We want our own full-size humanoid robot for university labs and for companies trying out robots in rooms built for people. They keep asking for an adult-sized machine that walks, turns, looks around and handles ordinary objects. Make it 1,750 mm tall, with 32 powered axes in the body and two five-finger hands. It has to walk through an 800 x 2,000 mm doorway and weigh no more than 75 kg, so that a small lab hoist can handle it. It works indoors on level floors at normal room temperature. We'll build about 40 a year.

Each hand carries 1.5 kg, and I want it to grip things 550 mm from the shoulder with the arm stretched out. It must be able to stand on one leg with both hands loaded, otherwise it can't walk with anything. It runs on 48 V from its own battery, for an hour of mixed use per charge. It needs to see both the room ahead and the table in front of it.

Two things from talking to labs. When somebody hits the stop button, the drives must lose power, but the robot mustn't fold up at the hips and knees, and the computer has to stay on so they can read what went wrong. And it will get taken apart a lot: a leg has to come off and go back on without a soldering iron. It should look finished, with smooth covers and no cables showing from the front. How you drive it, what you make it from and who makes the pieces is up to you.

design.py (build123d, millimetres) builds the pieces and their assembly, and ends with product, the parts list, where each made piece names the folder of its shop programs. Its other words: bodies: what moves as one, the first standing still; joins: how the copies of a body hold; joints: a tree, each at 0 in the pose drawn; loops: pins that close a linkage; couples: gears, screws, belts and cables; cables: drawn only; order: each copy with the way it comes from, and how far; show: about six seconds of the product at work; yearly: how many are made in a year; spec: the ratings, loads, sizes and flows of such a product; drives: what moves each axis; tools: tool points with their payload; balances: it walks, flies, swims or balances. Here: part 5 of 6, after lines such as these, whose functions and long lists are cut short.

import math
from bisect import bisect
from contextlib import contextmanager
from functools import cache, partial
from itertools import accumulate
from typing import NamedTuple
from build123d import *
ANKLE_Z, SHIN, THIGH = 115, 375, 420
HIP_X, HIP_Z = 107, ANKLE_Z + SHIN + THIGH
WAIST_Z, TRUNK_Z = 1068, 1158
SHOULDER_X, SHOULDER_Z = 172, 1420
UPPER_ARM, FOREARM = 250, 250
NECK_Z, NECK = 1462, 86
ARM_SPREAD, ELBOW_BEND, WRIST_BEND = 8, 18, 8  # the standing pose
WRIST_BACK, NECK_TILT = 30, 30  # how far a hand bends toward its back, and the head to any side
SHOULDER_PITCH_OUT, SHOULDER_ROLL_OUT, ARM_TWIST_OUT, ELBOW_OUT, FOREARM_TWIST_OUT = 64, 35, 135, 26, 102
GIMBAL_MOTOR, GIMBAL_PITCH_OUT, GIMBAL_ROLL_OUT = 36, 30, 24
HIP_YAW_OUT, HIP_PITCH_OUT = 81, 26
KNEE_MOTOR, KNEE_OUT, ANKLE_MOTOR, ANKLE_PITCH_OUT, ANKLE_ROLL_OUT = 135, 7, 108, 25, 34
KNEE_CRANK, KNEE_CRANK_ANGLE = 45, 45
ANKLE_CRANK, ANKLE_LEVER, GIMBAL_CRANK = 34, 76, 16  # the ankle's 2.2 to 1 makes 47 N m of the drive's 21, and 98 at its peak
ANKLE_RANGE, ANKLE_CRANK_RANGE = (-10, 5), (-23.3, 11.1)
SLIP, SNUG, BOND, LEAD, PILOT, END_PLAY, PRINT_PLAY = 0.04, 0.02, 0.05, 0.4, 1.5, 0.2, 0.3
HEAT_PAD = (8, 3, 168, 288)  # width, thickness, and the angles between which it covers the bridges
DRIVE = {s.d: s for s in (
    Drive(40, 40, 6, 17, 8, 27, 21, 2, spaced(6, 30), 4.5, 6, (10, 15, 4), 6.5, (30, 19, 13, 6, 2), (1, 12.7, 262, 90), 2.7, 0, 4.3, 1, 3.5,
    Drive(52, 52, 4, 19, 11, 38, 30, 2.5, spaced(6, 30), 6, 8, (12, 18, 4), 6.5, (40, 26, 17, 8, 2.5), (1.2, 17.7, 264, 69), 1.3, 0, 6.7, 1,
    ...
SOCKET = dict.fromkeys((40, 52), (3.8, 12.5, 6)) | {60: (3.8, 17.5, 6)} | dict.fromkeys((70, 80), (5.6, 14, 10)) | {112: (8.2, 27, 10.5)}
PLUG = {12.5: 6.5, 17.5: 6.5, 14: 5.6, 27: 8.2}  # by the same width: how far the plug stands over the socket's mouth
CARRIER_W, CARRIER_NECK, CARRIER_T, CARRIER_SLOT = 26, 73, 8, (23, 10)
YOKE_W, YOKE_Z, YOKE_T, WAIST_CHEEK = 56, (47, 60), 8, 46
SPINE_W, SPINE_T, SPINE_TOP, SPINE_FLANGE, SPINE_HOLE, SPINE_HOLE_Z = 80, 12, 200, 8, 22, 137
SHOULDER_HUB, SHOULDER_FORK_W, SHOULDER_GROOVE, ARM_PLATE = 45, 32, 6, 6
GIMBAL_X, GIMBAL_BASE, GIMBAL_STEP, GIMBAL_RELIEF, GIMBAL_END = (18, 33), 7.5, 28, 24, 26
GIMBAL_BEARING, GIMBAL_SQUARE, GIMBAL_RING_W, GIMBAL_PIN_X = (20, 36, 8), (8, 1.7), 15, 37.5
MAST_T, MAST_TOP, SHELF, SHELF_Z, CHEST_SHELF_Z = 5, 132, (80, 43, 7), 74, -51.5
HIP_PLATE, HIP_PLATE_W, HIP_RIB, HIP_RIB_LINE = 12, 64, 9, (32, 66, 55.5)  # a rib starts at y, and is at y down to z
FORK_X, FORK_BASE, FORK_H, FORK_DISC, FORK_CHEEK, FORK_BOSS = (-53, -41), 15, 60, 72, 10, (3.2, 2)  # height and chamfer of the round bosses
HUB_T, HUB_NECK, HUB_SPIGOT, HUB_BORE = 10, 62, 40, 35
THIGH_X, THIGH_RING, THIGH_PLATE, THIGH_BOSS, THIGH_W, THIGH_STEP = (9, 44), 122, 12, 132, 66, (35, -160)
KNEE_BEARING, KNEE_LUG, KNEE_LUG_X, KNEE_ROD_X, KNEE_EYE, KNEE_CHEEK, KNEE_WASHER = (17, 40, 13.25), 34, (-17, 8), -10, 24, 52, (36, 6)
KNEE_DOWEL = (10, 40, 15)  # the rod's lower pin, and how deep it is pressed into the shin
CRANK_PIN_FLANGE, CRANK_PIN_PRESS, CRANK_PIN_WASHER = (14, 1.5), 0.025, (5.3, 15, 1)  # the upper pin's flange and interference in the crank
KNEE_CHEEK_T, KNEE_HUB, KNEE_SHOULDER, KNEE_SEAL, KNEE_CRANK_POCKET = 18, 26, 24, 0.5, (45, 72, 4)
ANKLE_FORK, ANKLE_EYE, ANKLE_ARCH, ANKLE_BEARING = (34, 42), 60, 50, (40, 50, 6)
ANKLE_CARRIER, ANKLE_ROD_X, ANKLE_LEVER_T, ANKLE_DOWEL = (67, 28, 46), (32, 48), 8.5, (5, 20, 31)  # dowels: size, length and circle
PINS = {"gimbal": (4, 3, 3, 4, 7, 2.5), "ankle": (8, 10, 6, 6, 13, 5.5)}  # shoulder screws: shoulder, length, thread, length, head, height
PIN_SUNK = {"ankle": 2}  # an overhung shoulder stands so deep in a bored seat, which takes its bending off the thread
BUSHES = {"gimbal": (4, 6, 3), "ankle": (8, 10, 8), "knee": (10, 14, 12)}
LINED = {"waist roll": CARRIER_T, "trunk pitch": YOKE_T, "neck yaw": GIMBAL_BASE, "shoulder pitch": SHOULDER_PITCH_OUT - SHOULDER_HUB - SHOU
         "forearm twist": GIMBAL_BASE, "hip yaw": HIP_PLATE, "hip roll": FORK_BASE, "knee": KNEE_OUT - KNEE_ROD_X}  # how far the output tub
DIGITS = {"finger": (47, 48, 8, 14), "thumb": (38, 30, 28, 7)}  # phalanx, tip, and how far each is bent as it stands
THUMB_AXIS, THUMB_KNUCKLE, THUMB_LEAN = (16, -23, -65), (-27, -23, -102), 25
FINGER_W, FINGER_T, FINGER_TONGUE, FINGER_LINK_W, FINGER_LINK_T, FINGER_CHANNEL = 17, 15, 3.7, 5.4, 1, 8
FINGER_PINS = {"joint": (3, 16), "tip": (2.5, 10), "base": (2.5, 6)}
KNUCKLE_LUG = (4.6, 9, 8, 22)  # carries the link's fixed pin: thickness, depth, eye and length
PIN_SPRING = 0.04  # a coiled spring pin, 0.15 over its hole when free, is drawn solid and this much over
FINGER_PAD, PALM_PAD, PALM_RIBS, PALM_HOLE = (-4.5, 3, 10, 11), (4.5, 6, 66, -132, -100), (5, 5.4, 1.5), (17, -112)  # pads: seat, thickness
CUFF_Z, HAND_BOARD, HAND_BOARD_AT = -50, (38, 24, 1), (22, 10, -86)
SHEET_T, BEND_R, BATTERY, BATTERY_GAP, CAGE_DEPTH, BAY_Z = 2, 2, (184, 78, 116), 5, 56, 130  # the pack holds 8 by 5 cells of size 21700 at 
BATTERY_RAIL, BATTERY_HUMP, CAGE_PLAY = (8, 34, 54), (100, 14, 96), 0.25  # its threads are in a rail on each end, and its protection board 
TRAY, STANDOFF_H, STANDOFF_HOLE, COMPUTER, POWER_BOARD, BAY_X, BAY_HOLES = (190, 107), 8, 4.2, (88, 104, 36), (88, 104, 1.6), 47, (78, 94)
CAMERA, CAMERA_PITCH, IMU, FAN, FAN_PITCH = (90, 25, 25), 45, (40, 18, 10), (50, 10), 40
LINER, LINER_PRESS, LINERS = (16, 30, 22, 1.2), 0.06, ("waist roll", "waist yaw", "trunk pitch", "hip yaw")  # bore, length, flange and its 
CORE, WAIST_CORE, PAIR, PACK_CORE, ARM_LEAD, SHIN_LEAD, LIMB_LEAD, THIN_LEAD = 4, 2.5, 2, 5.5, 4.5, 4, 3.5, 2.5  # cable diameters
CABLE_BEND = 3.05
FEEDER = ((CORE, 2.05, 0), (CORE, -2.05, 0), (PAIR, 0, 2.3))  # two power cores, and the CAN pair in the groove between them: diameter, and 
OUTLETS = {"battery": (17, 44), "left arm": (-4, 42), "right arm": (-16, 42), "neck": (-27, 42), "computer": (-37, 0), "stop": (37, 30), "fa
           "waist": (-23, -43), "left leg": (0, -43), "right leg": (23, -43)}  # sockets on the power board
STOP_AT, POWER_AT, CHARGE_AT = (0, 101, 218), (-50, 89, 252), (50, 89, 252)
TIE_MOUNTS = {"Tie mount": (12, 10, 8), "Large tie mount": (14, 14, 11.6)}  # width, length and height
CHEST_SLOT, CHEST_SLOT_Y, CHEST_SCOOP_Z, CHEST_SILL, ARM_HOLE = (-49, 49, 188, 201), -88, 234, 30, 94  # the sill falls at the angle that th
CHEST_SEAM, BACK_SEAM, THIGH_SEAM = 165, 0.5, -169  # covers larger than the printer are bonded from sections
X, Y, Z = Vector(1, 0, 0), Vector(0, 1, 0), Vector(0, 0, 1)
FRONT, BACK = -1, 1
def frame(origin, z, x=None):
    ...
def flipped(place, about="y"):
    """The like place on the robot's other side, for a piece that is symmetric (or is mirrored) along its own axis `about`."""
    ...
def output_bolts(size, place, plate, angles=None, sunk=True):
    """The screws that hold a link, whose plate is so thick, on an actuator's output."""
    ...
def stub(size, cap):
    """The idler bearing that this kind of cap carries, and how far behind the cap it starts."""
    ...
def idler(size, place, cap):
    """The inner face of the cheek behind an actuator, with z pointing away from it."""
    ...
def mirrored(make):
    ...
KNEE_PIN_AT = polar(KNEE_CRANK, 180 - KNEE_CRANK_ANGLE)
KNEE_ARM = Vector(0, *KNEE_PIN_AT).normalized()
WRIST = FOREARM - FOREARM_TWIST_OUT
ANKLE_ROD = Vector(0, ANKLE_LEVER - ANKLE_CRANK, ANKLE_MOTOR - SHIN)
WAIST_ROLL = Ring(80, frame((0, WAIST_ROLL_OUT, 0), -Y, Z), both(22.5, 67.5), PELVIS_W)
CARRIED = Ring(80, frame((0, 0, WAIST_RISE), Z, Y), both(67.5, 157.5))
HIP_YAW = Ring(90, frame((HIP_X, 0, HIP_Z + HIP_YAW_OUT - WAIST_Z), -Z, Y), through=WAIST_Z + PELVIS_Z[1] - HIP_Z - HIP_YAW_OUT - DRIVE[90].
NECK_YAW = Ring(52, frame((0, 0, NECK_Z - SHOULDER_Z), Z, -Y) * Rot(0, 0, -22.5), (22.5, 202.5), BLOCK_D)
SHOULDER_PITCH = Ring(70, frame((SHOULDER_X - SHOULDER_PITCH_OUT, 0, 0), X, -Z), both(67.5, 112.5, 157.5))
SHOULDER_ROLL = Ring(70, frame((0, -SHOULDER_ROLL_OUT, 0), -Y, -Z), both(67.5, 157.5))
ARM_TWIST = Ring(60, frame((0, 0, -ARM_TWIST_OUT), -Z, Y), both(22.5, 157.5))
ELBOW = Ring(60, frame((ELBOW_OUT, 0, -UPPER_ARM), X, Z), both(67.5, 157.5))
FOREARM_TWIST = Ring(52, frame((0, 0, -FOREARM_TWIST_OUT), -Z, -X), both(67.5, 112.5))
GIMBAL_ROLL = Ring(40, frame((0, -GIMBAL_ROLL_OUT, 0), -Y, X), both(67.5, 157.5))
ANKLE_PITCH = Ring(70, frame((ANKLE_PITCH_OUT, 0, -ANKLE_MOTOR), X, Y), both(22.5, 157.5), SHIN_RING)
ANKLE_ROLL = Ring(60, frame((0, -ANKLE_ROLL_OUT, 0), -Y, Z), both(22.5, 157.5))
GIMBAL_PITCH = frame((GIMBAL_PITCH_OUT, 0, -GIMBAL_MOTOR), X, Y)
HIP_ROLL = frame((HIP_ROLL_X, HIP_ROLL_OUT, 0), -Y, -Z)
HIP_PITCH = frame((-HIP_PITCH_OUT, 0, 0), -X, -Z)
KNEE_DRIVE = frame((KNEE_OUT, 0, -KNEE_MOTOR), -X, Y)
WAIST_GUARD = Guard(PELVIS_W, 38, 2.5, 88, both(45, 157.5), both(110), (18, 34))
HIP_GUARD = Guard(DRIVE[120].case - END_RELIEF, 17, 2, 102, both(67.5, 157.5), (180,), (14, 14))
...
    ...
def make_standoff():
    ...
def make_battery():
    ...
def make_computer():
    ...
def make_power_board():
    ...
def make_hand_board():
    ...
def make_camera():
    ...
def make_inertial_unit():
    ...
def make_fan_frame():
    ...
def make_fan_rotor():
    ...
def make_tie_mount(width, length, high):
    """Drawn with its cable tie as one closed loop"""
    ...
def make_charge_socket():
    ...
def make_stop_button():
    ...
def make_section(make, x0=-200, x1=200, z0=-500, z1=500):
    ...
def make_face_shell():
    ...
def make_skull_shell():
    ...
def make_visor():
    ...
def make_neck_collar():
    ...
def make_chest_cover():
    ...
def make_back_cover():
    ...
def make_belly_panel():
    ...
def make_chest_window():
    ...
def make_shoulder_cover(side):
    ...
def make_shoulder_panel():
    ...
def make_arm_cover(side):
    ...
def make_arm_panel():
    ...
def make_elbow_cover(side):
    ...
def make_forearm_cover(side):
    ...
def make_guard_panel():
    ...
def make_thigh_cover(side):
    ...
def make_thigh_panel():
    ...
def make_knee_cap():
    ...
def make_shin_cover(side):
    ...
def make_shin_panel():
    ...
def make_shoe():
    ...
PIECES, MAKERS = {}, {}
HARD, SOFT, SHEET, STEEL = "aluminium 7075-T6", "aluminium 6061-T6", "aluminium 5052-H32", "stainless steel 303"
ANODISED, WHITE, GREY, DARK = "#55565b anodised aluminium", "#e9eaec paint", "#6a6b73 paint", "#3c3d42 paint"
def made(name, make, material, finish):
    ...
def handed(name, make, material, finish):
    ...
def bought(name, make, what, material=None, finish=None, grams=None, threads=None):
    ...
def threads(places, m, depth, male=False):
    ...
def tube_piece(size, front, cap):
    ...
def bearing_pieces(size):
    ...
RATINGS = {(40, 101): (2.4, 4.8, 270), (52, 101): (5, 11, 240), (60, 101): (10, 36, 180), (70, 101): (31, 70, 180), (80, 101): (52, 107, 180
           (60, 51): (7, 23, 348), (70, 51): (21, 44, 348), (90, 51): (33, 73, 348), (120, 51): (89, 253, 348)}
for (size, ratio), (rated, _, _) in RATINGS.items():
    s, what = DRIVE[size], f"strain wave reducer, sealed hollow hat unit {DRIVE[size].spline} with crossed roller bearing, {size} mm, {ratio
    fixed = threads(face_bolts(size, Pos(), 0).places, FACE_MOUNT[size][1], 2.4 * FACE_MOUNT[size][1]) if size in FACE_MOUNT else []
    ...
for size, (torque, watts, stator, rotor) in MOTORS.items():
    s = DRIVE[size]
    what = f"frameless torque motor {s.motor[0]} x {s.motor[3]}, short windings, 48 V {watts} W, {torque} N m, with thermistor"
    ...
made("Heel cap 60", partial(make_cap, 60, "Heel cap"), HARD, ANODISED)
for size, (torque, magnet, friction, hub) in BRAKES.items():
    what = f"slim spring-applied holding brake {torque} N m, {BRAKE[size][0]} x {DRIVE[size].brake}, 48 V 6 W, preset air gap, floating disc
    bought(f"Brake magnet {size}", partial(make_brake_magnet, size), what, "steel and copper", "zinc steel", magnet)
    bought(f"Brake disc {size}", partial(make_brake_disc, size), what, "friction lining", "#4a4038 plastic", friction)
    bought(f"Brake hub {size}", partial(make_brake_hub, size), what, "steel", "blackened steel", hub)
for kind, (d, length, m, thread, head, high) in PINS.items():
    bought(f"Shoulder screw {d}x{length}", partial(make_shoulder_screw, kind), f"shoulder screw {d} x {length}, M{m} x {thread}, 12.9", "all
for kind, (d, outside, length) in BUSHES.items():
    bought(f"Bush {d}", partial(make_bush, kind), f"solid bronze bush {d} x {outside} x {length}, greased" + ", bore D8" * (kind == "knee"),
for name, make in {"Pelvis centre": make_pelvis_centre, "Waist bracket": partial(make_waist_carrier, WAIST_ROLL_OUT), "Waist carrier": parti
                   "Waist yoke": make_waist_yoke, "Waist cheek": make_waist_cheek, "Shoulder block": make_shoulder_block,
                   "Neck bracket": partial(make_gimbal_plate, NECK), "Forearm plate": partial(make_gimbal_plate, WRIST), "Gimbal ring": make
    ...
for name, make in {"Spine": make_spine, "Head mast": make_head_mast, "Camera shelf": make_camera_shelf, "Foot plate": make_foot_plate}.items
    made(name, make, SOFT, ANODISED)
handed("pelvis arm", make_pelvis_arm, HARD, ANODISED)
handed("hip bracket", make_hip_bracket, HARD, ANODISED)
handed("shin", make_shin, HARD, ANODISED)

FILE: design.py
handed("hand bracket", make_hand_bracket, HARD, ANODISED)
made("Knee pin", make_knee_pin, "alloy steel 42CrMo4", "blackened steel")
made("Crank pin", make_crank_pin, "alloy steel 42CrMo4", "blackened steel")
bought("Crank pin washer", partial(make_sleeve, *CRANK_PIN_WASHER[:2], 0, CRANK_PIN_WASHER[2]), "large or penny washer ISO7093 M5, 15 x 1, zinc steel", "mild steel", "zinc steel", 1.2)
made("Waist guard", partial(make_guard, WAIST_GUARD), SOFT, ANODISED)
made("Hip guard", partial(make_guard, HIP_GUARD), SOFT, ANODISED)
made("Bearing retainer", make_bearing_retainer, "stainless steel 304", "stainless steel")
made("Bore liner", make_bore_liner, "acetal (POM)", "black plastic")
made("Knee spacer", make_knee_spacer, STEEL, "stainless steel")
bought("Knee grease ring", partial(make_sleeve, KNEE_BEARING[0], KNEE_BEARING[1] - 0.4, 0, KNEE_SEAL), "Nilos ring 30203 AV", "steel", "zinc steel", 3)  # drawn flat
made("Palm pad", make_palm_pad, "rubber NR", "#2c2c2e rubber")
made("Sole", make_sole, "rubber NR", "#2c2c2e rubber")
made("Battery cage", make_battery_cage, SHEET, "aluminium")
made("Electronics tray", make_electronics_tray, SHEET, "aluminium")
made("Power board", make_power_board, "FR4", "green")
made("Hand board", make_hand_board, "FR4", "green")

for name, make, material, finish in (("Face shell", make_face_shell, "PA12", WHITE), ("Skull shell", make_skull_shell, "PA12", WHITE), ("Visor", make_visor, "PC", "#101012 gloss plastic"),
                                     ("Neck collar", make_neck_collar, "PA12", "#4d4e55 paint"),
                                     ("Chest cover", partial(make_section, make_chest_cover, z0=CHEST_SEAM), "PA12", WHITE), ("Back cover", partial(make_section, make_back_cover, z0=CHEST_SEAM), "PA12", WHITE),
                                     ("Middle back cover", partial(make_section, make_back_cover, z0=BACK_SEAM, z1=CHEST_SEAM), "PA12", WHITE), ("Lower back cover", partial(make_section, make_back_cover, z1=BACK_SEAM), "PA12", WHITE),
                                     ("Belly panel", make_belly_panel, "PA12", GREY), ("Chest window", make_chest_window, "acrylic", "#101012 gloss plastic"), ("Shoe", make_shoe, "PA12", WHITE)):
    made(name, make, material, finish)
for limb, make in {"shoulder": make_shoulder_cover, "arm": make_arm_cover, "elbow": make_elbow_cover, "forearm": make_forearm_cover, "shin": make_shin_cover}.items():
    for half, side in (("front", FRONT), ("back", BACK)):
        handed(f"{limb} {half} cover", partial(make, side), "PA12", WHITE)
for half, side in (("front", FRONT), ("back", BACK)):
    handed(f"thigh {half} cover", partial(make_section, partial(make_thigh_cover, side), z0=THIGH_SEAM), "PA12", WHITE)
    handed(f"lower thigh {half} cover", partial(make_section, partial(make_thigh_cover, side), z1=THIGH_SEAM), "PA12", WHITE)
handed("flank cover", partial(make_section, make_chest_cover, x0=0, z1=CHEST_SEAM), "PA12", WHITE)
for limb, make in {"shoulder": make_shoulder_panel, "arm": make_arm_panel, "forearm": make_guard_panel, "thigh": make_thigh_panel, "shin": make_shin_panel}.items():
    handed(f"{limb} panel", make, "PA12", "#4d4e55 gloss paint")
for name, make, finish in (("knee cap", make_knee_cap, WHITE), ("palm", make_palm, GREY)):
    handed(name, make, "PA12", finish)
for name, make, finish in (("hand back", make_hand_back, WHITE), ("thumb base", make_thumb_base, DARK)):
    made(f"Left {name}", partial(make, 1), "PA12", finish)
    made(f"Right {name}", partial(mirrored, partial(make, -1)), "PA12", finish)
for digit in DIGITS:
    made(f"{digit.title()} phalanx", partial(make_phalanx, digit), "PA12", "white plastic")
    made(f"{digit.title()} tip", partial(make_fingertip, digit), "PA12", "#3c3d42 plastic")
    made(f"{digit.title()} pad", partial(make_finger_pad, digit), "rubber NR", "#2c2c2e rubber")
    made(f"{digit.title()} link", partial(make_finger_link, digit), "stainless steel 304", "stainless steel")

FINGER_MOTOR, FAN_UNIT, STOP_UNIT = "micro worm gear motor 12 V 2 W with encoder, 0.35 N m", "axial fan 50 x 50 x 10, 12 V 1 W", "emergency stop button 16 mm, twist release, 2 NC, 60 V 2 A, makes 5 A"
bought("Finger motor", make_finger_motor, FINGER_MOTOR, "steel", "blackened steel", 19)
bought("Finger motor shaft", make_finger_motor_shaft, FINGER_MOTOR, "steel", "bright steel", 0.6)
for d, length in FINGER_PINS.values():
    bought(f"Spring pin {d}x{length}", partial(make_dowel, d, length, PIN_SPRING), f"coiled spring pin {d} x {length}, steel, ISO 8750", "steel", "bright steel", round(d * d * length / 230, 1))
bought("Battery", make_battery, "lithium-ion battery pack 13S3P, 48 V 15 Ah, 75 A, 135 A for 10 s, with BMS protection, thermistor, keyed QS8 socket and a socket for charger and on switch", "cells in a plastic case", "#23262b plastic", 3500, threads(BATTERY_BOLTS.places, BATTERY_BOLTS.m, BATTERY_RAIL[0]))
bought("Computer", make_computer, "embedded computer 12 V 25 W with five CAN ports and radio", "aluminium case", "black anodised aluminium", 420)
bought("Depth camera", make_camera, "stereo depth camera 90 x 25 x 25, USB 5 V 2 W", "aluminium case", "#1b1c1f plastic", 75, threads(CAMERA_BOLTS.moved(CAMERA_AT.inverse()).places, 3, 7))
bought("Inertial unit", make_inertial_unit, "inertial sensor, 9 axes, USB 5 V 0.5 W", "aluminium case", "black anodised aluminium", 15)
bought("Fan frame", make_fan_frame, FAN_UNIT, "pbt", "black plastic", 14)
bought("Fan rotor", make_fan_rotor, FAN_UNIT, "pbt", "dark grey plastic", 10)
POWER_UNIT, BARREL = "panel push button 16 mm, latching, flush, 3 A", threads([Pos(0, 0, -0.5)], 16, 9, True)
bought("Stop button", make_stop_button, STOP_UNIT, "pa6", "red plastic", 16, BARREL)  # drawn as one piece, without its travel of 4
bought("Power switch", make_panel_push_button_body, POWER_UNIT, "stainless steel 304", "stainless steel", 13.7, threads([Pos()], 16, PANEL_PUSH_BUTTON_THREAD_L, True))
bought("Power button", make_panel_push_button_button, POWER_UNIT, "stainless steel 304", "stainless steel", 2.3)
bought("Power switch nut", make_panel_push_button_nut, POWER_UNIT, "nickel brass", "nickel", 2.4, threads([Pos(0, 0, -SHEET_T)], 16, 3))
bought("Charge socket", make_charge_socket, "keyed round panel socket 16 mm, 3 female contacts, 125 V 7 A", "zinc alloy", "nickel", 12, BARREL)
for name, (width, length, high) in TIE_MOUNTS.items():
    bought(name, partial(make_tie_mount, width, length, high), f"self-adhesive cable tie mount {width} x {length} with cable tie 2.5", "pa66", "black plastic", round(width * length / 300, 1))
for name, (d, length, *_) in {"Ankle dowel": ANKLE_DOWEL, "Knee dowel": KNEE_DOWEL}.items():
    bought(name, partial(make_dowel, d, length), f"parallel pin ISO 8734, {d} m6 x {length}, hardened steel", "steel", "ground steel", round(d * d * length / 165))
for name, way in (("Coupler socket", -1), ("Coupler plug", 1)):
    bought(name, partial(make_coupler_half, way), "keyed in-line connector, 60 V, two 5 mm contacts for 80 A and two for CAN, which click in and out of their housings", "pa6", "black plastic", 7)
bought("Panel nut", partial(make_sleeve, 16, 20, -SHEET_T, -SHEET_T - 4), "panel nut M16 x 1", "pa6", "grey plastic", 1.5, threads([Pos(0, 0, -SHEET_T)], 16, 4))
bought("Standoff", make_standoff, "STANDOFF M3x8")


# ================================================================ putting it together
PLACES, BODIES, JOINS, JOINTS, LOOPS, COUPLES, DRIVES, TOOLS, CABLES, UNITS, MOUTHS, STEPS = {}, {"pelvis": []}, [], [], [], [], [], [], [], {}, {}, [[]]

# the links' frames in the standing pose, on the left side
PELVIS, TRUNK, BLOCK = Pos(0, 0, WAIST_Z), Pos(0, 0, TRUNK_Z), Pos(0, 0, SHOULDER_Z)
UPPER_CARRIER = TRUNK * frame((0, 0, 0), X, -Y)
NECK_BASE, SKULL = Pos(0, 0, NECK_Z) * Rot(0, 180, 0), Pos(0, 0, NECK_Z + NECK)
SHOULDER = Pos(SHOULDER_X, 0, SHOULDER_Z)
ARM = SHOULDER * Rot(0, -ARM_SPREAD, 0)
FORE = ARM * Pos(0, 0, -UPPER_ARM) * Rot(-ELBOW_BEND, 0, 0)
HAND = FORE * Pos(0, 0, -FOREARM) * Rot(0, WRIST_BEND, 0)
HIP = Pos(HIP_X, 0, HIP_Z)
KNEE = HIP * Pos(0, 0, -THIGH)
ANKLE = KNEE * Pos(0, 0, -SHIN)


def along(link, way=Z):
    return (link * Pos(way)).position - link.position

class Fitter:
    """Puts pieces in their places, in order. Places are given for the left side; the right side's fitter mirrors them."""

    def __init__(self, side=""):
        self.side, self.right = side, side == "right"

    def name(self, word):
        return word if word in ("pelvis", "trunk") or not self.side else f"{self.side} {word}"

    def vector(self, v):
        return [round(-v.X if self.right else v.X, 6), round(v.Y, 6), round(v.Z, 6)]

    def axis(self, v):
        return self.vector(-v if self.right else v)

    def copy(self, piece, place, body, about="y"):
        if piece not in PIECES:
            piece, about = f"{self.side.title()} {piece}", "x"
        PLACES.setdefault(piece, []).append(flipped(place, about) if self.right else place)
        BODIES.setdefault(self.name(body), []).append(f"{piece}-{len(PLACES[piece])}")
        return BODIES[self.name(body)][-1]

    def step(self, copies, way=None, travel=40):
        STEPS[-1].append({"put": copies} | ({} if way is None else {"from": self.vector(way), "travel": travel}))
        return copies

    def put(self, piece, place, body, way=None, travel=40, about="y", **joins):
        copy, = self.step([self.copy(piece, place, body, about)], way, travel)
        JOINS.extend([copy, other, how] for how, other in joins.items())
        return copy

    @contextmanager
    def aside(self, group, way, travel):
        STEPS.append([])
        yield
        steps = STEPS.pop()
        STEPS[-1].append({"group": self.name(group), "steps": steps})
        self.step(["@" + self.name(group)], way, travel)

    def screw(self, bolts, link, body, past=0):
        label, standard = {"cap": ("Cap screw M", "ISO4762 M"), "flat": ("Countersunk screw M", "ISO10642 M"), "tapping": ("Tapping screw ", "TAPPING ")}[bolts.kind]
        size, ways = f"{bolts.m}x{bolts.length}", {}
        piece = bought(label + size, partial(make_screw, bolts.kind, bolts.m, bolts.length), standard + size, finish="blackened steel")
        for place in bolts.places:
            ways.setdefault(tuple(round(v, 6) for v in along(link * place)), []).append(self.copy(piece, link * place * Pos(0, 0, bolts.grip), body))
        for way, copies in ways.items():
            self.step(copies, Vector(way), bolts.length + 2 + min(bolts.sink, 100) + past)

    def clips(self, holder, link, body, way=None):
        for place in (CLIPS | LARGE_CLIPS)[body]:
            self.put("Tie mount" if body in CLIPS else "Large tie mount", link * place, body, along(link * place) if way is None else way, 10 if way is None else 40, glue=holder)
        return holder

    def hinge(self, name, on, moves, link, axis, span=None):
        JOINTS.append({"name": self.name(name), "type": "hinge", "on": self.name(on), "moves": self.name(moves), "at": self.vector(link.position), "axis": self.axis(along(link, axis))} | ({"range": list(span)} if span else {}))

    def loop(self, a, b, link, axis):
        LOOPS.append({"between": [self.name(a), self.name(b)], "at": self.vector(link.position), "axis": self.axis(along(link, axis))})

    def bearing(self, size, place, outer_body, inner_body, way, housing, travel=30):
        outer, inner = self.step([self.copy(piece, place, body) for piece, body in zip(bearing_pieces(size), (outer_body, inner_body))], way, travel)
        JOINS.append([outer, housing, "glue"])
        return inner

    def actuator(self, joint, size, ratio, case, case_body, out, out_body, end="Cap", comes=1):
        """Builds one actuator on the bench and brings it to its link, back first or (comes = -1) face first."""
        s, core, rotor, ahead, gear = DRIVE[size], 80 if size == 90 else size, f"{joint} rotor", along(case), f"{size}x{ratio}"
        front = case * Pos(0, 0, -s.gear)
        rear = front * Pos(0, 0, -s.housing)
        with self.aside(f"{joint} actuator", ahead * comes, s.length - s.gear + 8):
            housing = self.put(f"Housing {core}", front, case_body)
            inner = self.bearing(s.bearing, front * Pos(0, 0, -s.web - s.front_nest), case_body, rotor, -ahead, housing)
            stator = self.put(f"Stator {core}", front, case_body, -ahead, glue=housing)
            with self.aside(f"{joint} shaft", -ahead, 60):
                shaft = self.put(f"Rotor shaft {core}", front, rotor, glue=inner)
                magnets = self.put(f"Rotor {core}", front, rotor, -ahead, glue=shaft)
            reducer = (("Flexspline", case, case_body), ("Circular spline", out, out_body), ("Wave generator", front, rotor), ("Output seal", case, case_body), ("Shaft seal", out, out_body))
            flexspline, output, wave, outer_seal, inner_seal = self.step([self.copy(f"{piece} {gear}", place, body) for piece, place, body in reducer], ahead)
            JOINS.extend([[wave, shaft, "glue"], [outer_seal, flexspline, "press"], [inner_seal, output, "press"]])
            self.screw(gear_bolts(size), front, case_body)
            with self.aside(f"{joint} shield", -ahead, 25):
                shield = self.put(f"Shield {core}", rear, case_body)
                JOINS.append([self.bearing(s.bearing, rear * Pos(0, 0, PILOT + s.rear_nest - s.bearing[2]), case_body, rotor, ahead, shield), shaft, "glue"])
            if s.brake:
                *_, hub = self.step([self.copy(f"Brake {piece} {core}", rear, body) for piece, body in (("magnet", case_body), ("disc", rotor), ("hub", rotor))], -ahead, 25)
                JOINS.append([hub, shaft, "glue"])
                self.screw(brake_bolts(core), rear, case_body)
            ledge, board, lid = rear * Pos(0, 0, -s.ledge), rear * board_place(s), rear * Pos(0, 0, -s.shield)
            self.put(f"Motor encoder ring {core}", ledge, rotor, -ahead, 20, glue=shaft)
            tube = self.put(tube_piece(size, LINED.get(joint, 0), end), out, out_body, -ahead, s.length + LINED.get(joint, 0), glue=output)
            self.put(f"Output encoder ring {core}", ledge, out_body, -ahead, 30, glue=tube)
            pole, wide = board * Pos(s.socket, 0, s.board), SOCKET[s.case][1]
            socket = self.put(f"Socket {wide}", pole, case_body, -ahead, 30, solder=self.put(f"Driver board {core}", board, case_body, -ahead, 30))
            Fitter().screw(board_bolts(size), flipped(board) if self.right else board, self.name(case_body))
            with self.aside(f"{joint} cap", -ahead, 30):
                cap = self.put(f"{end} {core}", lid, case_body)
                self.put(f"Tube bush {s.tube}", lid * Pos(0, 0, s.cap_floor), case_body, ahead, 10, press=cap)
                if s.brake:
                    self.put(f"Heat pad {core}", lid * Pos(0, 0, s.cap_floor + HEAT_PAD[1]) * Rot(180, 0, 0), case_body, ahead, 10, glue=cap)
            self.screw(cap_bolts(size), rear, case_body)
            self.put(f"Plug {wide}", pole, case_body, -ahead, 10, press=socket)
            if joint in LINERS:
                self.liner(idler(size, out, end) * Pos(0, 0, stub(size, end)[0][2]), out_body, tube)
                MOUTHS[self.name(joint)] = out * Pos(0, 0, LINED.get(joint, 0)), out_body, tube  # the front one goes in later
        turned, = (j for j in JOINTS if j["name"] == self.name(joint))
        JOINTS.append({"name": self.name(rotor), "type": "hinge", "on": self.name(case_body), "moves": self.name(rotor), "at": self.vector(front.position), "axis": turned["axis"]})
        COUPLES.append({"follows": self.name(rotor), "drive": turned["name"], "ratio": ratio if turned["on"] == self.name(case_body) else -ratio, "between": [wave, output if turned["on"] == self.name(case_body) else flexspline], "unit": True})
        DRIVES.append({"joint": turned["name"], "by": [stator, magnets], **dict(zip(("rated", "peak", "speed"), RATINGS[size, ratio])), "brake": bool(s.brake)})
        UNITS[self.name(joint)] = (s, case, case_body, out_body)
        return cap

    def in_ring(self, joint, ring, ratio, link, body, out, out_body, end="Cap"):
        cap = self.actuator(joint, ring.size, ratio, link * ring.place, body, out, out_body, end)
        self.screw(ring.bolts, link, body, 0 if ring.angles else DRIVE[ring.size].housing + DRIVE[ring.size].shield)
        return cap

    def on_output(self, piece, link, body, size, out, plate, about="y", angles=None, sunk=True):
        copy = self.put(piece, link, body, along(out), 60, about)
        self.screw(output_bolts(size, out, plate, angles, sunk), Pos(), body)
        return copy

    def cheek(self, piece, link, body, size, out, case_body, cap, about="y", end="Trunnion cap"):
        """The second cheek of a fork, with its idler bearing."""
        place = idler(size, out, end)
        with self.aside(piece.lower(), along(place), 20):
            plate = self.put(piece, link, body, about=about)
            JOINS.append([self.bearing(stub(size, end)[0], place, body, case_body, -along(place), plate), cap, "glue"])

    def liner(self, mouth, body, tube):
        self.put("Bore liner", mouth, body, along(mouth), LINER[1] + 1, press=tube)

    def guard(self, piece, guard, place, body):
        self.put(piece, place, body, along(place), guard.room + 10)
        self.screw(guard.bolts, place, body)

    def rod(self, piece, pin, body, top, bottom, way):
        with self.aside(body, way, 30):
            rod = self.put(piece, top, body, about="x" if pin != "knee" else "z") if pin != "knee" or not self.right else self.put(piece, top * Pos(0, 0, BUSHES[pin][2] + END_PLAY), body, about="z")
            for end in (top, bottom):
                self.put(f"Bush {BUSHES[pin][0]}", end, body, along(end), 25, press=rod)

    def pin(self, kind, place, body):
        return self.put(f"Shoulder screw {PINS[kind][0]}x{PINS[kind][1]}", place * Pos(0, 0, -PIN_SUNK.get(kind, 0)), body, along(place), PINS[kind][1] + PINS[kind][3] + 5)

    def gimbal(self, part, plate_piece, base, reach, body, end, end_body):
        """The pitch drive with its parallelogram, and the roll actuator in its ring."""
        crank, link, ring = f"{part} crank", f"{part} link", f"{part} gimbal"
        centre, out, pitch = base * Pos(0, 0, -reach), along(base, X), base * GIMBAL_PITCH
        top, bottom = (base * frame((GIMBAL_PIN_X, GIMBAL_CRANK, -z), X, Y) for z in (GIMBAL_MOTOR, reach))
        self.hinge(f"{part} pitch", body, crank, pitch, Z, (-30, 30))
        self.hinge(f"{part} pivot", body, ring, centre, X, (-30, 30))
        self.hinge(f"{part} link pin", crank, link, top, Z)
        self.loop(link, ring, bottom, Z)
        plate = self.on_output(plate_piece, base, body, 52, base * GIMBAL_ON, GIMBAL_BASE, sunk=False)
        self.actuator(f"{part} pitch", 40, 101, pitch * Rot(0, 0, -90), body, pitch, crank, comes=-1)  # its socket lies toward the gimbal, where the cover is widest
        self.screw(GIMBAL_FACE, base, body)
        self.on_output("Gimbal crank", pitch, crank, 40, pitch, GIMBAL_CRANK_T)
        race = self.bearing(GIMBAL_BEARING, centre * frame((GIMBAL_X[1], 0, 0), -X), body, ring, out, plate)
        eye = centre * frame((GIMBAL_X[1], 0, 0), X)
        self.put("Bearing retainer", eye, body, out, 10)
        self.screw(RETAINER_BOLTS, eye, body)
        with self.aside(ring, -out, 60):
            axle = self.put("Gimbal ring", centre, ring, about="z")
            self.in_ring(f"{part} roll", GIMBAL_ROLL, 101, centre, ring, end * END_ON, end_body)
        JOINS.append([race, axle, "glue"])
        self.put("Gimbal lever", centre, ring, out, 15, "z")
        self.screw(LEVER_BOLT, centre, ring)
        self.rod(f"{part.title()} link", "gimbal", link, top, bottom, out)
        self.pin("gimbal", top, crank)
        self.pin("gimbal", bottom, ring)
        return plate

    def gear_motor(self, joint, case, case_body, shaft, shaft_body, way=None):
        motor = self.step([self.copy("Finger motor", case, case_body), self.copy("Finger motor shaft", shaft, shaft_body)], way)
        DRIVES.append({"joint": self.name(joint), "by": motor, "rated": 0.35, "peak": 0.7, "speed": 120, "brake": False})
        return motor

    def digit(self, name, digit, knuckle, base, span):
        """One finger on its gear motor. Both hands use the same fingers, turned round and not mirrored."""
        plain, knuckle, base, name = Fitter(), flipped(knuckle) if self.right else knuckle, self.name(base), self.name(name)
        first, second, (start, end), side = knuckle * Rot(0, DIGITS[digit][2], 0), knuckle * tip_frame(digit), link_ends(digit), along(knuckle, Y)
        tip_body, link_body, title = f"{name} tip", f"{name} link", digit.title()
        plain.hinge(name, base, name, knuckle, Y, span)
        plain.hinge(tip_body, name, tip_body, second, Y)
        plain.hinge(link_body, base, link_body, knuckle * Pos(start), Y)
        plain.loop(link_body, tip_body, knuckle * Pos(end), Y)
        case, shaft = plain.gear_motor(name, knuckle, base, first, name)
        phalanx = plain.put(f"{title} phalanx", first, name, side, 20, glue=shaft)
        with plain.aside(tip_body, along(knuckle, (end - start).normalized()), 60):
            tip = plain.put(f"{title} tip", second, tip_body)
            plain.put(f"{title} pad", second * frame((FINGER_PAD[0], 0, 0), -X, Y), tip_body, along(second, -X), 10, glue=tip)
            plain.spring_pin("tip", knuckle * frame((end.X, FINGER_TONGUE - FINGER_PINS["tip"][1], end.Z), -Y), tip_body, tip)
            plain.put(f"{title} link", knuckle * frame(start - Y * END_PLAY, -Y, end - start), link_body, -side, 10)
        plain.spring_pin("joint", second * frame((0, -FINGER_W / 2, 0), -Y), name, phalanx)
        return case

    def spring_pin(self, kind, place, body, holder):
        d, length = FINGER_PINS[kind]
        self.put(f"Spring pin {d}x{length}", place, body, along(place), length + 1, press=holder)

    def anchor(self, digit, knuckle, base, holder):
        """Pins a finger's link to its lug."""
        x, _, z = link_ends(digit)[0]
        Fitter().spring_pin("base", (flipped(knuckle) if self.right else knuckle) * frame((x, LUG_Y - KNUCKLE_LUG[0], z), -Y), self.name(base), holder)

    def covers(self, limb, link, body, front_first, front=(), back=()):
        for half in ("front", "back")[::1 if front_first else -1]:
            way = along(link, -Y if half == "front" else Y)
            with self.aside(f"{limb} {half}", way, 120):
                cover = self.put(f"{limb} {half} cover", link, body)
                if limb == "thigh":
                    self.put(f"lower thigh {half} cover", link, body, -Z, 20, glue=cover)
                if half == "front" and limb != "elbow":
                    self.put(f"{limb} panel", link, body, way, 80, glue=cover)
            for bolts in front if half == "front" else back:
                self.screw(bolts, link, body)

    def camera(self, name, shelf, body):
        with self.aside(name, -Y, 60):
            self.put("Camera shelf", shelf, body)
            self.put("Depth camera", shelf * CAMERA_AT, body, along(shelf))
            self.screw(CAMERA_BOLTS, shelf, body)
        self.screw(SHELF_BOLTS, shelf, body)


MIDDLE, SIDES = Fitter(), (Fitter("left"), Fitter("right"))


def build_waist(f):
    f.hinge("waist roll", "pelvis", "lower waist", PELVIS, Y, (-90, 90))
    f.hinge("waist yaw", "lower waist", "upper waist", PELVIS * CARRIED.place, Z, (-180, 180))
    f.hinge("trunk pitch", "upper waist", "trunk", TRUNK, X, (0, 30))
    f.put("Pelvis centre", PELVIS, "pelvis")
    for side in SIDES:
        arm = side.clips(side.put("pelvis arm", PELVIS, "pelvis", X), PELVIS, "pelvis")
        half, _ = side.step([side.copy(piece, PELVIS * COUPLER_AT, "pelvis", "x") for piece in ("Coupler socket", "Coupler plug")], Z, 10)
        JOINS.append([half, arm, "glue"])
        side.screw(PELVIS_BOLTS, PELVIS, "pelvis")
    f.in_ring("waist roll", WAIST_ROLL, 101, PELVIS, "pelvis", PELVIS * WAIST_ROLL.place, "lower waist")
    f.guard("Waist guard", WAIST_GUARD, PELVIS * WAIST_GUARD_AT, "pelvis")
    f.on_output("Waist bracket", PELVIS, "lower waist", 80, PELVIS * WAIST_ROLL.place, CARRIER_T, angles=CARRIER_SCREWS, sunk=False)
    f.liner(*MOUTHS["waist roll"])
    STEPS[-1][-1] = {"put": STEPS[-1][-1]["put"], "path": [f.vector(-Y * (LINER[1] + 6)), f.vector(Z * 80)]}  # it comes down through the bracket's window
    f.in_ring("waist yaw", CARRIED, 101, PELVIS, "lower waist", UPPER_CARRIER * CARRIER_ON, "upper waist")
    f.liner(*MOUTHS["waist yaw"])
    f.on_output("Waist carrier", UPPER_CARRIER, "upper waist", 80, UPPER_CARRIER * CARRIER_ON, CARRIER_T, angles=SLOTTED_SCREWS)
    cap = f.in_ring("trunk pitch", CARRIED, 101, UPPER_CARRIER, "upper waist", TRUNK * TRUNK_ON, "trunk", "Trunnion cap")
    f.on_output("Waist yoke", TRUNK, "trunk", 80, TRUNK * TRUNK_ON, YOKE_T)
    f.liner(*MOUTHS["trunk pitch"])
    f.cheek("Waist cheek", TRUNK, "trunk", 80, TRUNK * TRUNK_ON, "upper waist", cap)
    f.screw(WAIST_CHEEK_BOLTS, TRUNK, "trunk")


def build_trunk(f):
    f.put("Inertial unit", TRUNK * IMU_AT, "trunk", -Y)
    f.screw(IMU_BOLTS, TRUNK, "trunk")
    f.put("Spine", TRUNK, "trunk", Z)
    f.screw(SPINE_BOLTS, TRUNK, "trunk")
    f.put("Shoulder block", BLOCK, "trunk", Z)
    f.screw(BLOCK_BOLTS, BLOCK, "trunk")
    f.put("Battery cage", TRUNK, "trunk", Y, 60)
    f.screw(CAGE_BOLTS, TRUNK, "trunk")
    f.put("Battery", TRUNK, "trunk", Y, 70)
    f.screw(BATTERY_BOLTS, TRUNK, "trunk")
    with f.aside("tray", -Y, 60):
        tray = f.put("Electronics tray", TRUNK, "trunk")
        standoffs = f.step([f.copy("Standoff", TRUNK * p * Pos(0, 0, -STANDOFF_H), "trunk") for p in COMPUTER_BOLTS.places + BOARD_BOLTS.places], Y, 15)
        JOINS.extend([standoff, tray, "press"] for standoff in standoffs)
    f.screw(TRAY_BOLTS, TRUNK, "trunk")
    for piece, x, bolts in (("Computer", -BAY_X, COMPUTER_BOLTS), ("Power board", BAY_X, BOARD_BOLTS)):
        f.put(piece, TRUNK * frame((x, -SPINE_T / 2 - STANDOFF_H, BAY_Z), -Y), "trunk", -Y, 50)
        f.screw(bolts, TRUNK, "trunk")
    f.camera("chest camera", BLOCK * CHEST_SHELF, "trunk")

def build_thigh(f):
    knee_out, ankle_out = HIP * frame(KNEE_DRIVE.position, -X, KNEE_ARM), KNEE * ANKLE_PITCH.place
    knee_top, knee_bottom = (HIP * frame(Vector(KNEE_ROD_X, 0, -z) + KNEE_ARM * KNEE_CRANK, -X, -Y) for z in (KNEE_MOTOR, THIGH))
    ankle_top, ankle_bottom = (KNEE * frame((x, y, -z), X, X.cross(ANKLE_ROD)) for x, y, z in zip(ANKLE_ROD_X, (ANKLE_CRANK, ANKLE_LEVER), (ANKLE_MOTOR, SHIN)))
    f.hinge("hip pitch", "hip fork", "thigh", HIP, -X, (-10, 45))
    f.hinge("knee", "thigh", "knee crank", knee_out, Z, (-90, 0))
    f.hinge("knee pivot", "thigh", "shin", KNEE, -X, (-90, 0))
    f.hinge("knee rod pin", "knee crank", "knee rod", knee_top, Z)
    f.loop("knee rod", "shin", knee_bottom, Z)
    f.hinge("ankle pitch", "shin", "ankle crank", ankle_out, Z, ANKLE_CRANK_RANGE)
    f.hinge("ankle pivot", "shin", "ankle", ANKLE, X, ANKLE_RANGE)
    f.hinge("ankle rod pin", "ankle crank", "ankle rod", ankle_top, Z)
    f.loop("ankle rod", "ankle", ankle_bottom, Z)
    f.hinge("ankle roll", "ankle", "foot", ANKLE, Y, (-5, 5))
    with f.aside("thigh", X, 130):
        thigh = f.clips(f.put("Thigh", HIP, "thigh"), HIP, "thigh")
        cap = f.actuator("hip pitch", 120, 51, HIP * HIP_PITCH, "thigh", HIP * HIP_PITCH, "hip fork", "Trunnion cap", -1)
        f.screw(HIP_FACE, HIP, "thigh")
        f.on_output("Hip hub", HIP * HIP_PITCH, "hip fork", 120, HIP * HIP_PITCH, HUB_T)
        f.actuator("knee", 120, 51, HIP * KNEE_DRIVE, "thigh", knee_out, "knee crank", comes=-1)
        f.screw(KNEE_FACE, HIP, "thigh")
        with f.aside("knee crank", -X, 60):
            crank = f.put("Knee crank", knee_out, "knee crank")
            f.put("Crank pin", knee_top, "knee crank", X, press=crank)
        f.screw(output_bolts(120, knee_out, KNEE_OUT - KNEE_ROD_X, KNEE_SCREWS), Pos(), "knee crank")
        cones = []
        for x, way in zip(THIGH_X, (-X, X)):
            back = KNEE * frame((x, 0, 0), way) * Pos(0, 0, -KNEE_SEAL)
            cones.append(f.bearing(KNEE_BEARING, back * Pos(0, 0, -KNEE_BEARING[2]), "thigh", "shin", way, thigh))
            f.put("Knee grease ring", back, "shin", way)
            if x == THIGH_X[0]:
                f.put("Knee spacer", KNEE * Rot(0, 90, 0), "shin", X)
        with f.aside("lower leg", -X, 80):
            shin = f.clips(f.put("shin", KNEE, "shin"), KNEE, "shin")
            f.put("Knee dowel", KNEE * frame((KNEE_DOWEL_X, *KNEE_PIN_AT), -X), "shin", -X, 25, press=shin)
            f.in_ring("ankle pitch", ANKLE_PITCH, 51, KNEE, "shin", ankle_out, "ankle crank")
            f.on_output("Ankle crank", ankle_out, "ankle crank", 70, ankle_out, ANKLE_ROD_X[0] - ANKLE_PITCH_OUT)
            with f.aside("ankle carrier", -Z, 70):
                carrier = f.put("Ankle carrier", ANKLE, "ankle", about="x")
                roll_cap = f.in_ring("ankle roll", ANKLE_ROLL, 51, ANKLE, "ankle", ANKLE * ANKLE_ROLL.place, "foot", "Heel cap")
            for piece, side in (("Ankle lever", ANKLE), ("Ankle trunnion", ANKLE * Rot(0, 0, 180))):
                race = f.bearing(ANKLE_BEARING, side * frame((ANKLE_FORK[1], 0, 0), -X), "shin", "ankle", along(side, X), shin)
                f.put(piece, side * TRUNNION_AT, "ankle", along(side, X), 20, glue=race)
                for place in ANKLE_DOWELS * (piece == "Ankle lever"):
                    f.put("Ankle dowel", ANKLE * frame((ANKLE_ROD_X[1], 0, 0), X, Y) * place, "ankle", X, 25, press=carrier)
                f.screw(TRUNNION_BOLTS, side * TRUNNION_AT, "ankle")
            f.rod("Ankle rod", "ankle", "ankle rod", ankle_top, ankle_bottom, X)
            f.pin("ankle", ankle_top, "ankle crank")
            f.pin("ankle", ankle_bottom, "ankle")
            f.on_output("Toe post", ANKLE, "foot", 60, ANKLE * ANKLE_ROLL.place, POST_T, "x", DRIVE[60].holes)
            f.cheek("Heel post", ANKLE, "foot", 60, ANKLE * ANKLE_ROLL.place, "ankle", roll_cap, "x", "Heel cap")
            with f.aside("foot", -Z, 70):
                plate = f.put("Foot plate", ANKLE, "foot", about="x")
                f.put("Shoe", ANKLE, "foot", Z, about="x")
                f.screw(SHOE_BOLTS, ANKLE, "foot")
            f.screw(TOE_POST_BOLTS, ANKLE, "foot")
            f.screw(HEEL_POST_BOLTS, ANKLE, "foot")
            f.put("Sole", ANKLE * Pos(0, 0, -ANKLE_Z), "foot", -Z, 10, "x", glue=plate)
        pin = f.put("Knee pin", KNEE * Rot(0, 90, 0), "shin", X, 100)
        JOINS.extend([cone, pin, "glue"] for cone in cones)
        f.rod("Knee rod", "knee", "knee rod", knee_top, knee_bottom, -X)
        f.put("Crank pin washer", knee_top * Pos(0, 0, CRANK_PIN_OUT), "knee crank", -X, 10)
        f.screw(CRANK_PIN_BOLT, knee_top, "knee crank")
        f.put("Knee cheek", KNEE * frame((KNEE_CHEEK_X, 0, 0), X, KNEE_ARM), "shin", -X)
        f.put("Knee washer", KNEE * frame((KNEE_CHEEK_X, 0, 0), -X), "shin", -X)
        f.screw(KNEE_BOLT, KNEE, "shin")
    return cap


def build_leg(f):
    """A leg is built, wired and tried on the bench. It comes off the pelvis by one coupler and the screws of its yaw actuator."""
    f.hinge("hip yaw", "pelvis", "hip bracket", HIP * Pos(0, 0, HIP_YAW_OUT), Z, (-30, 30))
    f.hinge("hip roll", "hip bracket", "hip fork", HIP * FORK_ON, Z, (-10, 10))
    with f.aside("leg", -Z, 70):
        f.actuator("hip yaw", 90, 51, PELVIS * HIP_YAW.place, "pelvis", HIP * BRACKET_ON, "hip bracket")
        f.clips(f.on_output("hip bracket", HIP, "hip bracket", 90, HIP * BRACKET_ON, HIP_PLATE), HIP, "hip bracket")
        f.liner(*MOUTHS[f.name("hip yaw")])
        f.actuator("hip roll", 120, 51, HIP * HIP_ROLL, "hip bracket", HIP * FORK_ON, "hip fork", comes=-1)
        f.screw(ROLL_FACE, HIP, "hip bracket")
        f.guard("Hip guard", HIP_GUARD, HIP * idler(120, HIP_ROLL, "Cap"), "hip bracket")
        fork = f.put("Hip fork", HIP, "hip fork", -Y, 60, "z")
        f.screw(output_bolts(120, FORK_ON, FORK_BASE), HIP, "hip fork")
        cap = build_thigh(f)
        f.screw(HUB_BOLTS, HIP * HIP_PITCH, "hip fork")
        f.clips(fork, HIP, "hip fork", X)
        f.cheek("Hip cheek", HIP, "hip fork", 120, HIP * HIP_PITCH, "thigh", cap, "z")
        f.screw(HIP_CHEEK_BOLTS, HIP, "hip fork")
    f.screw(HIP_YAW.bolts, PELVIS, "pelvis", DRIVE[90].housing + DRIVE[90].shield)


def build_hand(f):
    inward = along(HAND, -X)
    f.hinge("thumb swing", "hand", "thumb base", HAND * Pos(THUMB_AXIS), Z, (0, 70))
    back = f.put("hand back", HAND, "hand")
    for name, knuckle in list(FINGERS.items())[::1 if f.right else -1]:  # each pin goes in from the side that is still empty
        with f.aside(f"{name} finger", inward, 40):
            f.digit(name, "finger", HAND * knuckle, "hand", (-DIGITS["finger"][2], 62))
        f.anchor("finger", HAND * knuckle, "hand", back)
    motor = HAND * THUMB_MOTOR
    with f.aside("thumb drive", inward, 50):
        _, shaft = MIDDLE.gear_motor(f.name("thumb swing"), *(v for body, about in (("hand", "x"), ("thumb base", "z")) for v in (flipped(motor, about) if f.right else motor, f.name(body))))
        with f.aside("thumb", along(HAND, -Z), 30):
            case = f.digit("thumb", "thumb", HAND * THUMB, "thumb base", (-18, 14))
            base = f.put("thumb base", HAND, "thumb base", along(HAND * THUMB), 45, glue=case)
            JOINS.append([base, shaft, "glue"])
            f.anchor("thumb", HAND * THUMB, "thumb base", base)
    f.put("Hand board", HAND * frame(HAND_BOARD_AT, -X, Y), "hand", inward)
    palm = f.put("palm", HAND, "hand")
    STEPS[-1][-1]["path"] = [f.vector(inward * 12), f.vector(along(HAND, Y) * 90)]
    f.screw(PALM_BOLTS, HAND, "hand")
    f.put("Palm pad", HAND * frame((PALM_PAD[0], 0, 0), -X, Y), "hand", inward, 8, "x", glue=palm)
    f.put("hand bracket", HAND, "hand", along(HAND))
    f.screw(CUFF_BOLTS, HAND, "hand")
    f.screw(PALM_HEEL_BOLTS, HAND, "hand")
    TOOLS.append({"on": f"{f.side.title()} palm-1", "at": f.vector((HAND * Pos(0, 0, -115)).position), "payload_kg": 1.5})


def build_arm(f):
    f.hinge("shoulder pitch", "trunk", "shoulder", SHOULDER * SHOULDER_ON, -Z, (-5, 120))
    f.hinge("shoulder roll", "shoulder", "arm root", SHOULDER, -Y, (-ARM_SPREAD, 180 - ARM_SPREAD))
    f.hinge("arm twist", "arm root", "upper arm", ARM * ARM_TWIST.place, Z, (-90, 90))
    f.hinge("elbow", "upper arm", "elbow bracket", FORE, X, (ELBOW_BEND - 90, ELBOW_BEND))
    f.hinge("forearm twist", "elbow bracket", "forearm", FORE * FOREARM_TWIST.place, Z, (-180, 180))
    f.hinge("wrist roll", "wrist gimbal", "hand", HAND, Y, (-WRIST_BACK - WRIST_BEND, 90 - WRIST_BEND))
    f.in_ring("shoulder pitch", SHOULDER_PITCH, 101, BLOCK, "trunk", SHOULDER * SHOULDER_ON, "shoulder")
    f.on_output("Shoulder bracket", SHOULDER, "shoulder", 70, SHOULDER * SHOULDER_ON, SHOULDER_HUB_T, "z")
    with f.aside("arm root", Y, 90):
        f.put("Shoulder ring", ARM, "arm root", about="x")
        cap = f.in_ring("shoulder roll", SHOULDER_ROLL, 101, ARM, "arm root", SHOULDER * ARM_ON, "shoulder", "Trunnion cap")
    f.screw(output_bolts(70, ARM_ON, ARM_PLATE, DRIVE[70].holes), SHOULDER, "shoulder")
    f.cheek("Shoulder cheek", SHOULDER, "shoulder", 70, SHOULDER * ARM_ON, "arm root", cap, "z")
    f.screw(SHOULDER_CHEEK_BOLTS, SHOULDER, "shoulder")
    twist = ARM * ARM_TWIST.place
    f.in_ring("arm twist", ARM_TWIST, 101, ARM, "arm root", twist, "upper arm")
    f.on_output("Twist hub", twist, "upper arm", 60, twist, ARM_PLATE)
    f.put("Upper arm", ARM, "upper arm", along(twist))
    f.screw(TUBE_BOLTS, twist, "upper arm")
    cap = f.in_ring("elbow", ELBOW, 101, ARM, "upper arm", FORE * FOREARM_ON, "elbow bracket", "Trunnion cap")
    f.on_output("Elbow bracket", FORE, "elbow bracket", 60, FORE * FOREARM_ON, ARM_PLATE)
    f.cheek("Elbow cheek", FORE, "elbow bracket", 60, FORE * FOREARM_ON, "upper arm", cap)
    f.screw(ELBOW_CHEEK_BOLTS, FORE, "elbow bracket")
    base = FORE * Pos(0, 0, -FOREARM_TWIST_OUT)
    f.in_ring("forearm twist", FOREARM_TWIST, 101, FORE, "elbow bracket", base * GIMBAL_ON, "forearm")
    f.clips(f.gimbal("wrist", "Forearm plate", base, WRIST, "forearm", HAND, "hand"), FORE, "forearm")


def fit_hand(f):
    with f.aside("hand", along(HAND, -Y), 90):
        build_hand(f)
    f.screw(output_bolts(40, END_ON, MAST_T), HAND, "hand")


def build_head(f):
    f.hinge("neck yaw", "trunk", "neck", NECK_BASE, -Z, (-180, 180))
    f.hinge("neck roll", "neck gimbal", "head", SKULL, Y, (-NECK_TILT, NECK_TILT))
    f.put("Neck collar", Pos(0, 0, NECK_Z), "trunk", Z)
    f.screw(COLLAR_BOLTS._replace(sink=100), BLOCK, "trunk")
    with f.aside("neck", Z, 140):
        f.actuator("neck yaw", 52, 101, BLOCK * NECK_YAW.place, "trunk", NECK_BASE * GIMBAL_ON, "neck")
        f.gimbal("neck", "Neck bracket", NECK_BASE, NECK, "neck", SKULL, "head")
    f.screw(NECK_YAW.bolts, BLOCK, "trunk")
    f.on_output("Head mast", SKULL, "head", 40, SKULL * END_ON, MAST_T)
    f.camera("head camera", SKULL * HEAD_SHELF, "head")
    with f.aside("face", -Y, 100):
        f.put("Visor", SKULL, "head", -Y, 80, glue=f.put("Face shell", SKULL, "head"))
    f.screw(FACE_BOLTS, SKULL, "head")
    f.put("Skull shell", SKULL, "head", Y, 60)
    f.screw(HEAD_TIES, SKULL, "head")


def fit_fans(f, side):
    for name, place in FANS[side].items():
        fan = TRUNK * frame(place.position + Y * FAN[1] * (side == FRONT), -Y)  # all blow toward the back
        f.hinge(name, "trunk", f"{name} rotor", fan, Z)
        f.step([f.copy("Fan frame", fan, "trunk"), f.copy("Fan rotor", fan, f"{name} rotor")], along(place), 90)
    f.screw(FAN_BOLTS[side], TRUNK, "trunk")


def dress_trunk(f):
    JOINTS.append({"name": "power", "type": "slide", "on": "trunk", "moves": "power button", "at": f.vector((TRUNK * Pos(POWER_AT)).position), "axis": f.vector(-Y), "range": [0, PANEL_PUSH_BUTTON_TRAVEL]})
    with f.aside("chest", -Y, 140):
        chest = f.put("Chest cover", TRUNK, "trunk")
        flanks = [side.put("flank cover", TRUNK, "trunk", -Z, 240, glue=chest) for side in SIDES]
        belly = f.put("Belly panel", TRUNK, "trunk", -Y, 80)
        JOINS.extend([belly, flank, "glue"] for flank in flanks)
        f.put("Chest window", TRUNK * frame((0, CHEST_SLOT_Y, sum(CHEST_SLOT[2:]) / 2), -Y), "trunk", -Y, glue=chest)
        fit_fans(f, FRONT)
    f.screw(CHEST_POSTS, TRUNK, "trunk")
    with f.aside("back", Y, 140):
        middle = f.put("Middle back cover", TRUNK, "trunk")
        for piece, way in (("Back cover", Z), ("Lower back cover", -Z)):
            f.put(piece, TRUNK, "trunk", way, 20, glue=middle)
        fit_fans(f, BACK)
        for spot, nut, *pieces in ((STOP_AT, "Panel nut", "Stop button"), (POWER_AT, "Power switch nut", "Power switch", "Power button"), (CHARGE_AT, "Panel nut", "Charge socket")):
            f.step([f.copy(piece, TRUNK * frame(spot, Y), "power button" if piece == "Power button" else "trunk") for piece in pieces], Y, 55)
            f.put(nut, TRUNK * frame(spot, Y), "trunk", -Y, 110)
    f.screw(BACK_POSTS, TRUNK, "trunk")
    f.screw(LOW_POSTS, TRUNK, "trunk")
    f.screw(TRUNK_TIES, TRUNK, "trunk")


def dress_leg(f):
    f.covers("shin", KNEE, "shin", True, [SHIN_POSTS[FRONT]], [SHIN_POSTS[BACK]])
    f.put("knee cap", KNEE, "thigh", -Y, 60)
    f.screw(KNEE_POSTS, KNEE, "thigh")
    f.covers("thigh", HIP, "thigh", False, THIGH_TIES, [THIGH_POSTS])


def dress_arm(f):
    f.covers("shoulder", ARM, "arm root", True, [SHOULDER_POSTS[FRONT]], [SHOULDER_POSTS[BACK]])
    f.covers("arm", ARM, "upper arm", False, [ARM_TIES], [ARM_POSTS])
    f.covers("elbow", FORE, "elbow bracket", False, [ELBOW_TIES, ELBOW_POSTS[FRONT]], [ELBOW_POSTS[BACK]])
    f.covers("forearm", FORE, "forearm", False, [FOREARM_TIES], [FOREARM_POSTS])


for stage, fitters in ((build_waist, [MIDDLE]), (build_trunk, [MIDDLE]), (build_arm, SIDES), (dress_arm, SIDES), (build_leg, SIDES), (dress_leg, SIDES), (fit_hand, SIDES), (build_head, [MIDDLE]), (dress_trunk, [MIDDLE])):
    for fitter in fitters:
        stage(fitter)


# ================================================================ harness
def at(body, link, *spots):
    return [(body, (link * Pos(spot)).position) for spot in spots]


def plug(f, joint):
    s, case, body, _ = UNITS[f.name(joint)]
    return at(body, case, (s.socket, 0, -s.mouth - PLUG[SOCKET[s.case][1]] / 2))


def bore(f, joint, x, y, out):
    """From over an actuator's cap through its bore, x and y off the axis, to so far beyond its output."""
    s, case, body, turned = UNITS[f.name(joint)]
    return at(body, case, (x, y, -s.mouth - PLUG[SOCKET[s.case][1]] / 2)) + at(turned, case, (x, y, out))


def cable(f, d, corners, radius=0):
    """Straight runs between the corners, each of which is rounded to a good three diameters."""
    spots = [spot for _, spot in corners]
    runs = [b - a for a, b in zip(spots, spots[1:])]
    ways = [run.normalized() for run in runs]
    wants = [0, *((radius or CABLE_BEND * d) * math.tan(math.radians(a.get_angle(b)) / 2) for a, b in zip(ways, ways[1:])), 0]
    shares = [min(run.length / (a + b or 1), 1) for run, a, b in zip(runs, wants, wants[1:])]
    takes = [want * min(shares[max(k - 1, 0):k + 1]) for k, want in enumerate(wants)]
    through = []
    for k, way in enumerate(ways):
        start, end = spots[k] + way * takes[k], spots[k + 1] - way * takes[k + 1]
        ends = ((k, start), (k + 1, end)) if (end - start).length > d / 2 else ((k + 1, end),) if k else ((k, start),)
        through += [[f.name(corners[i][0]), f.vector(spot), f.vector(way)] for i, spot in ends]
    CABLES.append({"d": d, "finish": "black rubber", "through": through})


def beside(corners, across, aside, rise, first=0):
    """A run that keeps its distance from another through every bend. `across` holds from the corner `first` to the next."""
    ways = [(b - a).normalized() for (_, a), (_, b) in zip(corners, corners[1:])]
    mitred = lambda off, way, other: off - way * off.dot(way + other) / way.dot(way + other)
    over = ways[first].cross(across).normalized()
    off, shifted = over.cross(ways[first]) * aside + over * rise, []
    for k in range(first, 0, -1):
        off = mitred(off, ways[k], ways[k - 1])
    for (body, spot), before, after in zip(corners, ways[:1] + ways, ways + ways[-1:]):
        off = mitred(off, before, after)
        shifted.append((body, spot + off))
    return shifted


def strands(f, corners, across, layout=FEEDER, first=0):
    """Loose cores that keep their places round one run."""
    for d, aside, rise in layout:
        cable(f, d, beside(corners, across, aside, rise, first), CABLE_BEND * layout[0][0])


def outlet(name, aside=0):
    """A plug on the power board."""
    x, z = OUTLETS[name]
    return at("trunk", TRUNK, (BAY_X + x + aside, -SPINE_T / 2 - STANDOFF_H - POWER_BOARD[2] - 4.4, BAY_Z + z))


def wire_gimbal(f, part, before, base, body, *slack):
    cable(f, THIN_LEAD, plug(f, before) + bore(f, before, -1, 1.3, 14) + at(body, base, (-23, 4, -14)) + plug(f, f"{part} pitch"))
    cable(f, THIN_LEAD, plug(f, f"{part} pitch") + at(body, base, *slack) + plug(f, f"{part} roll"))
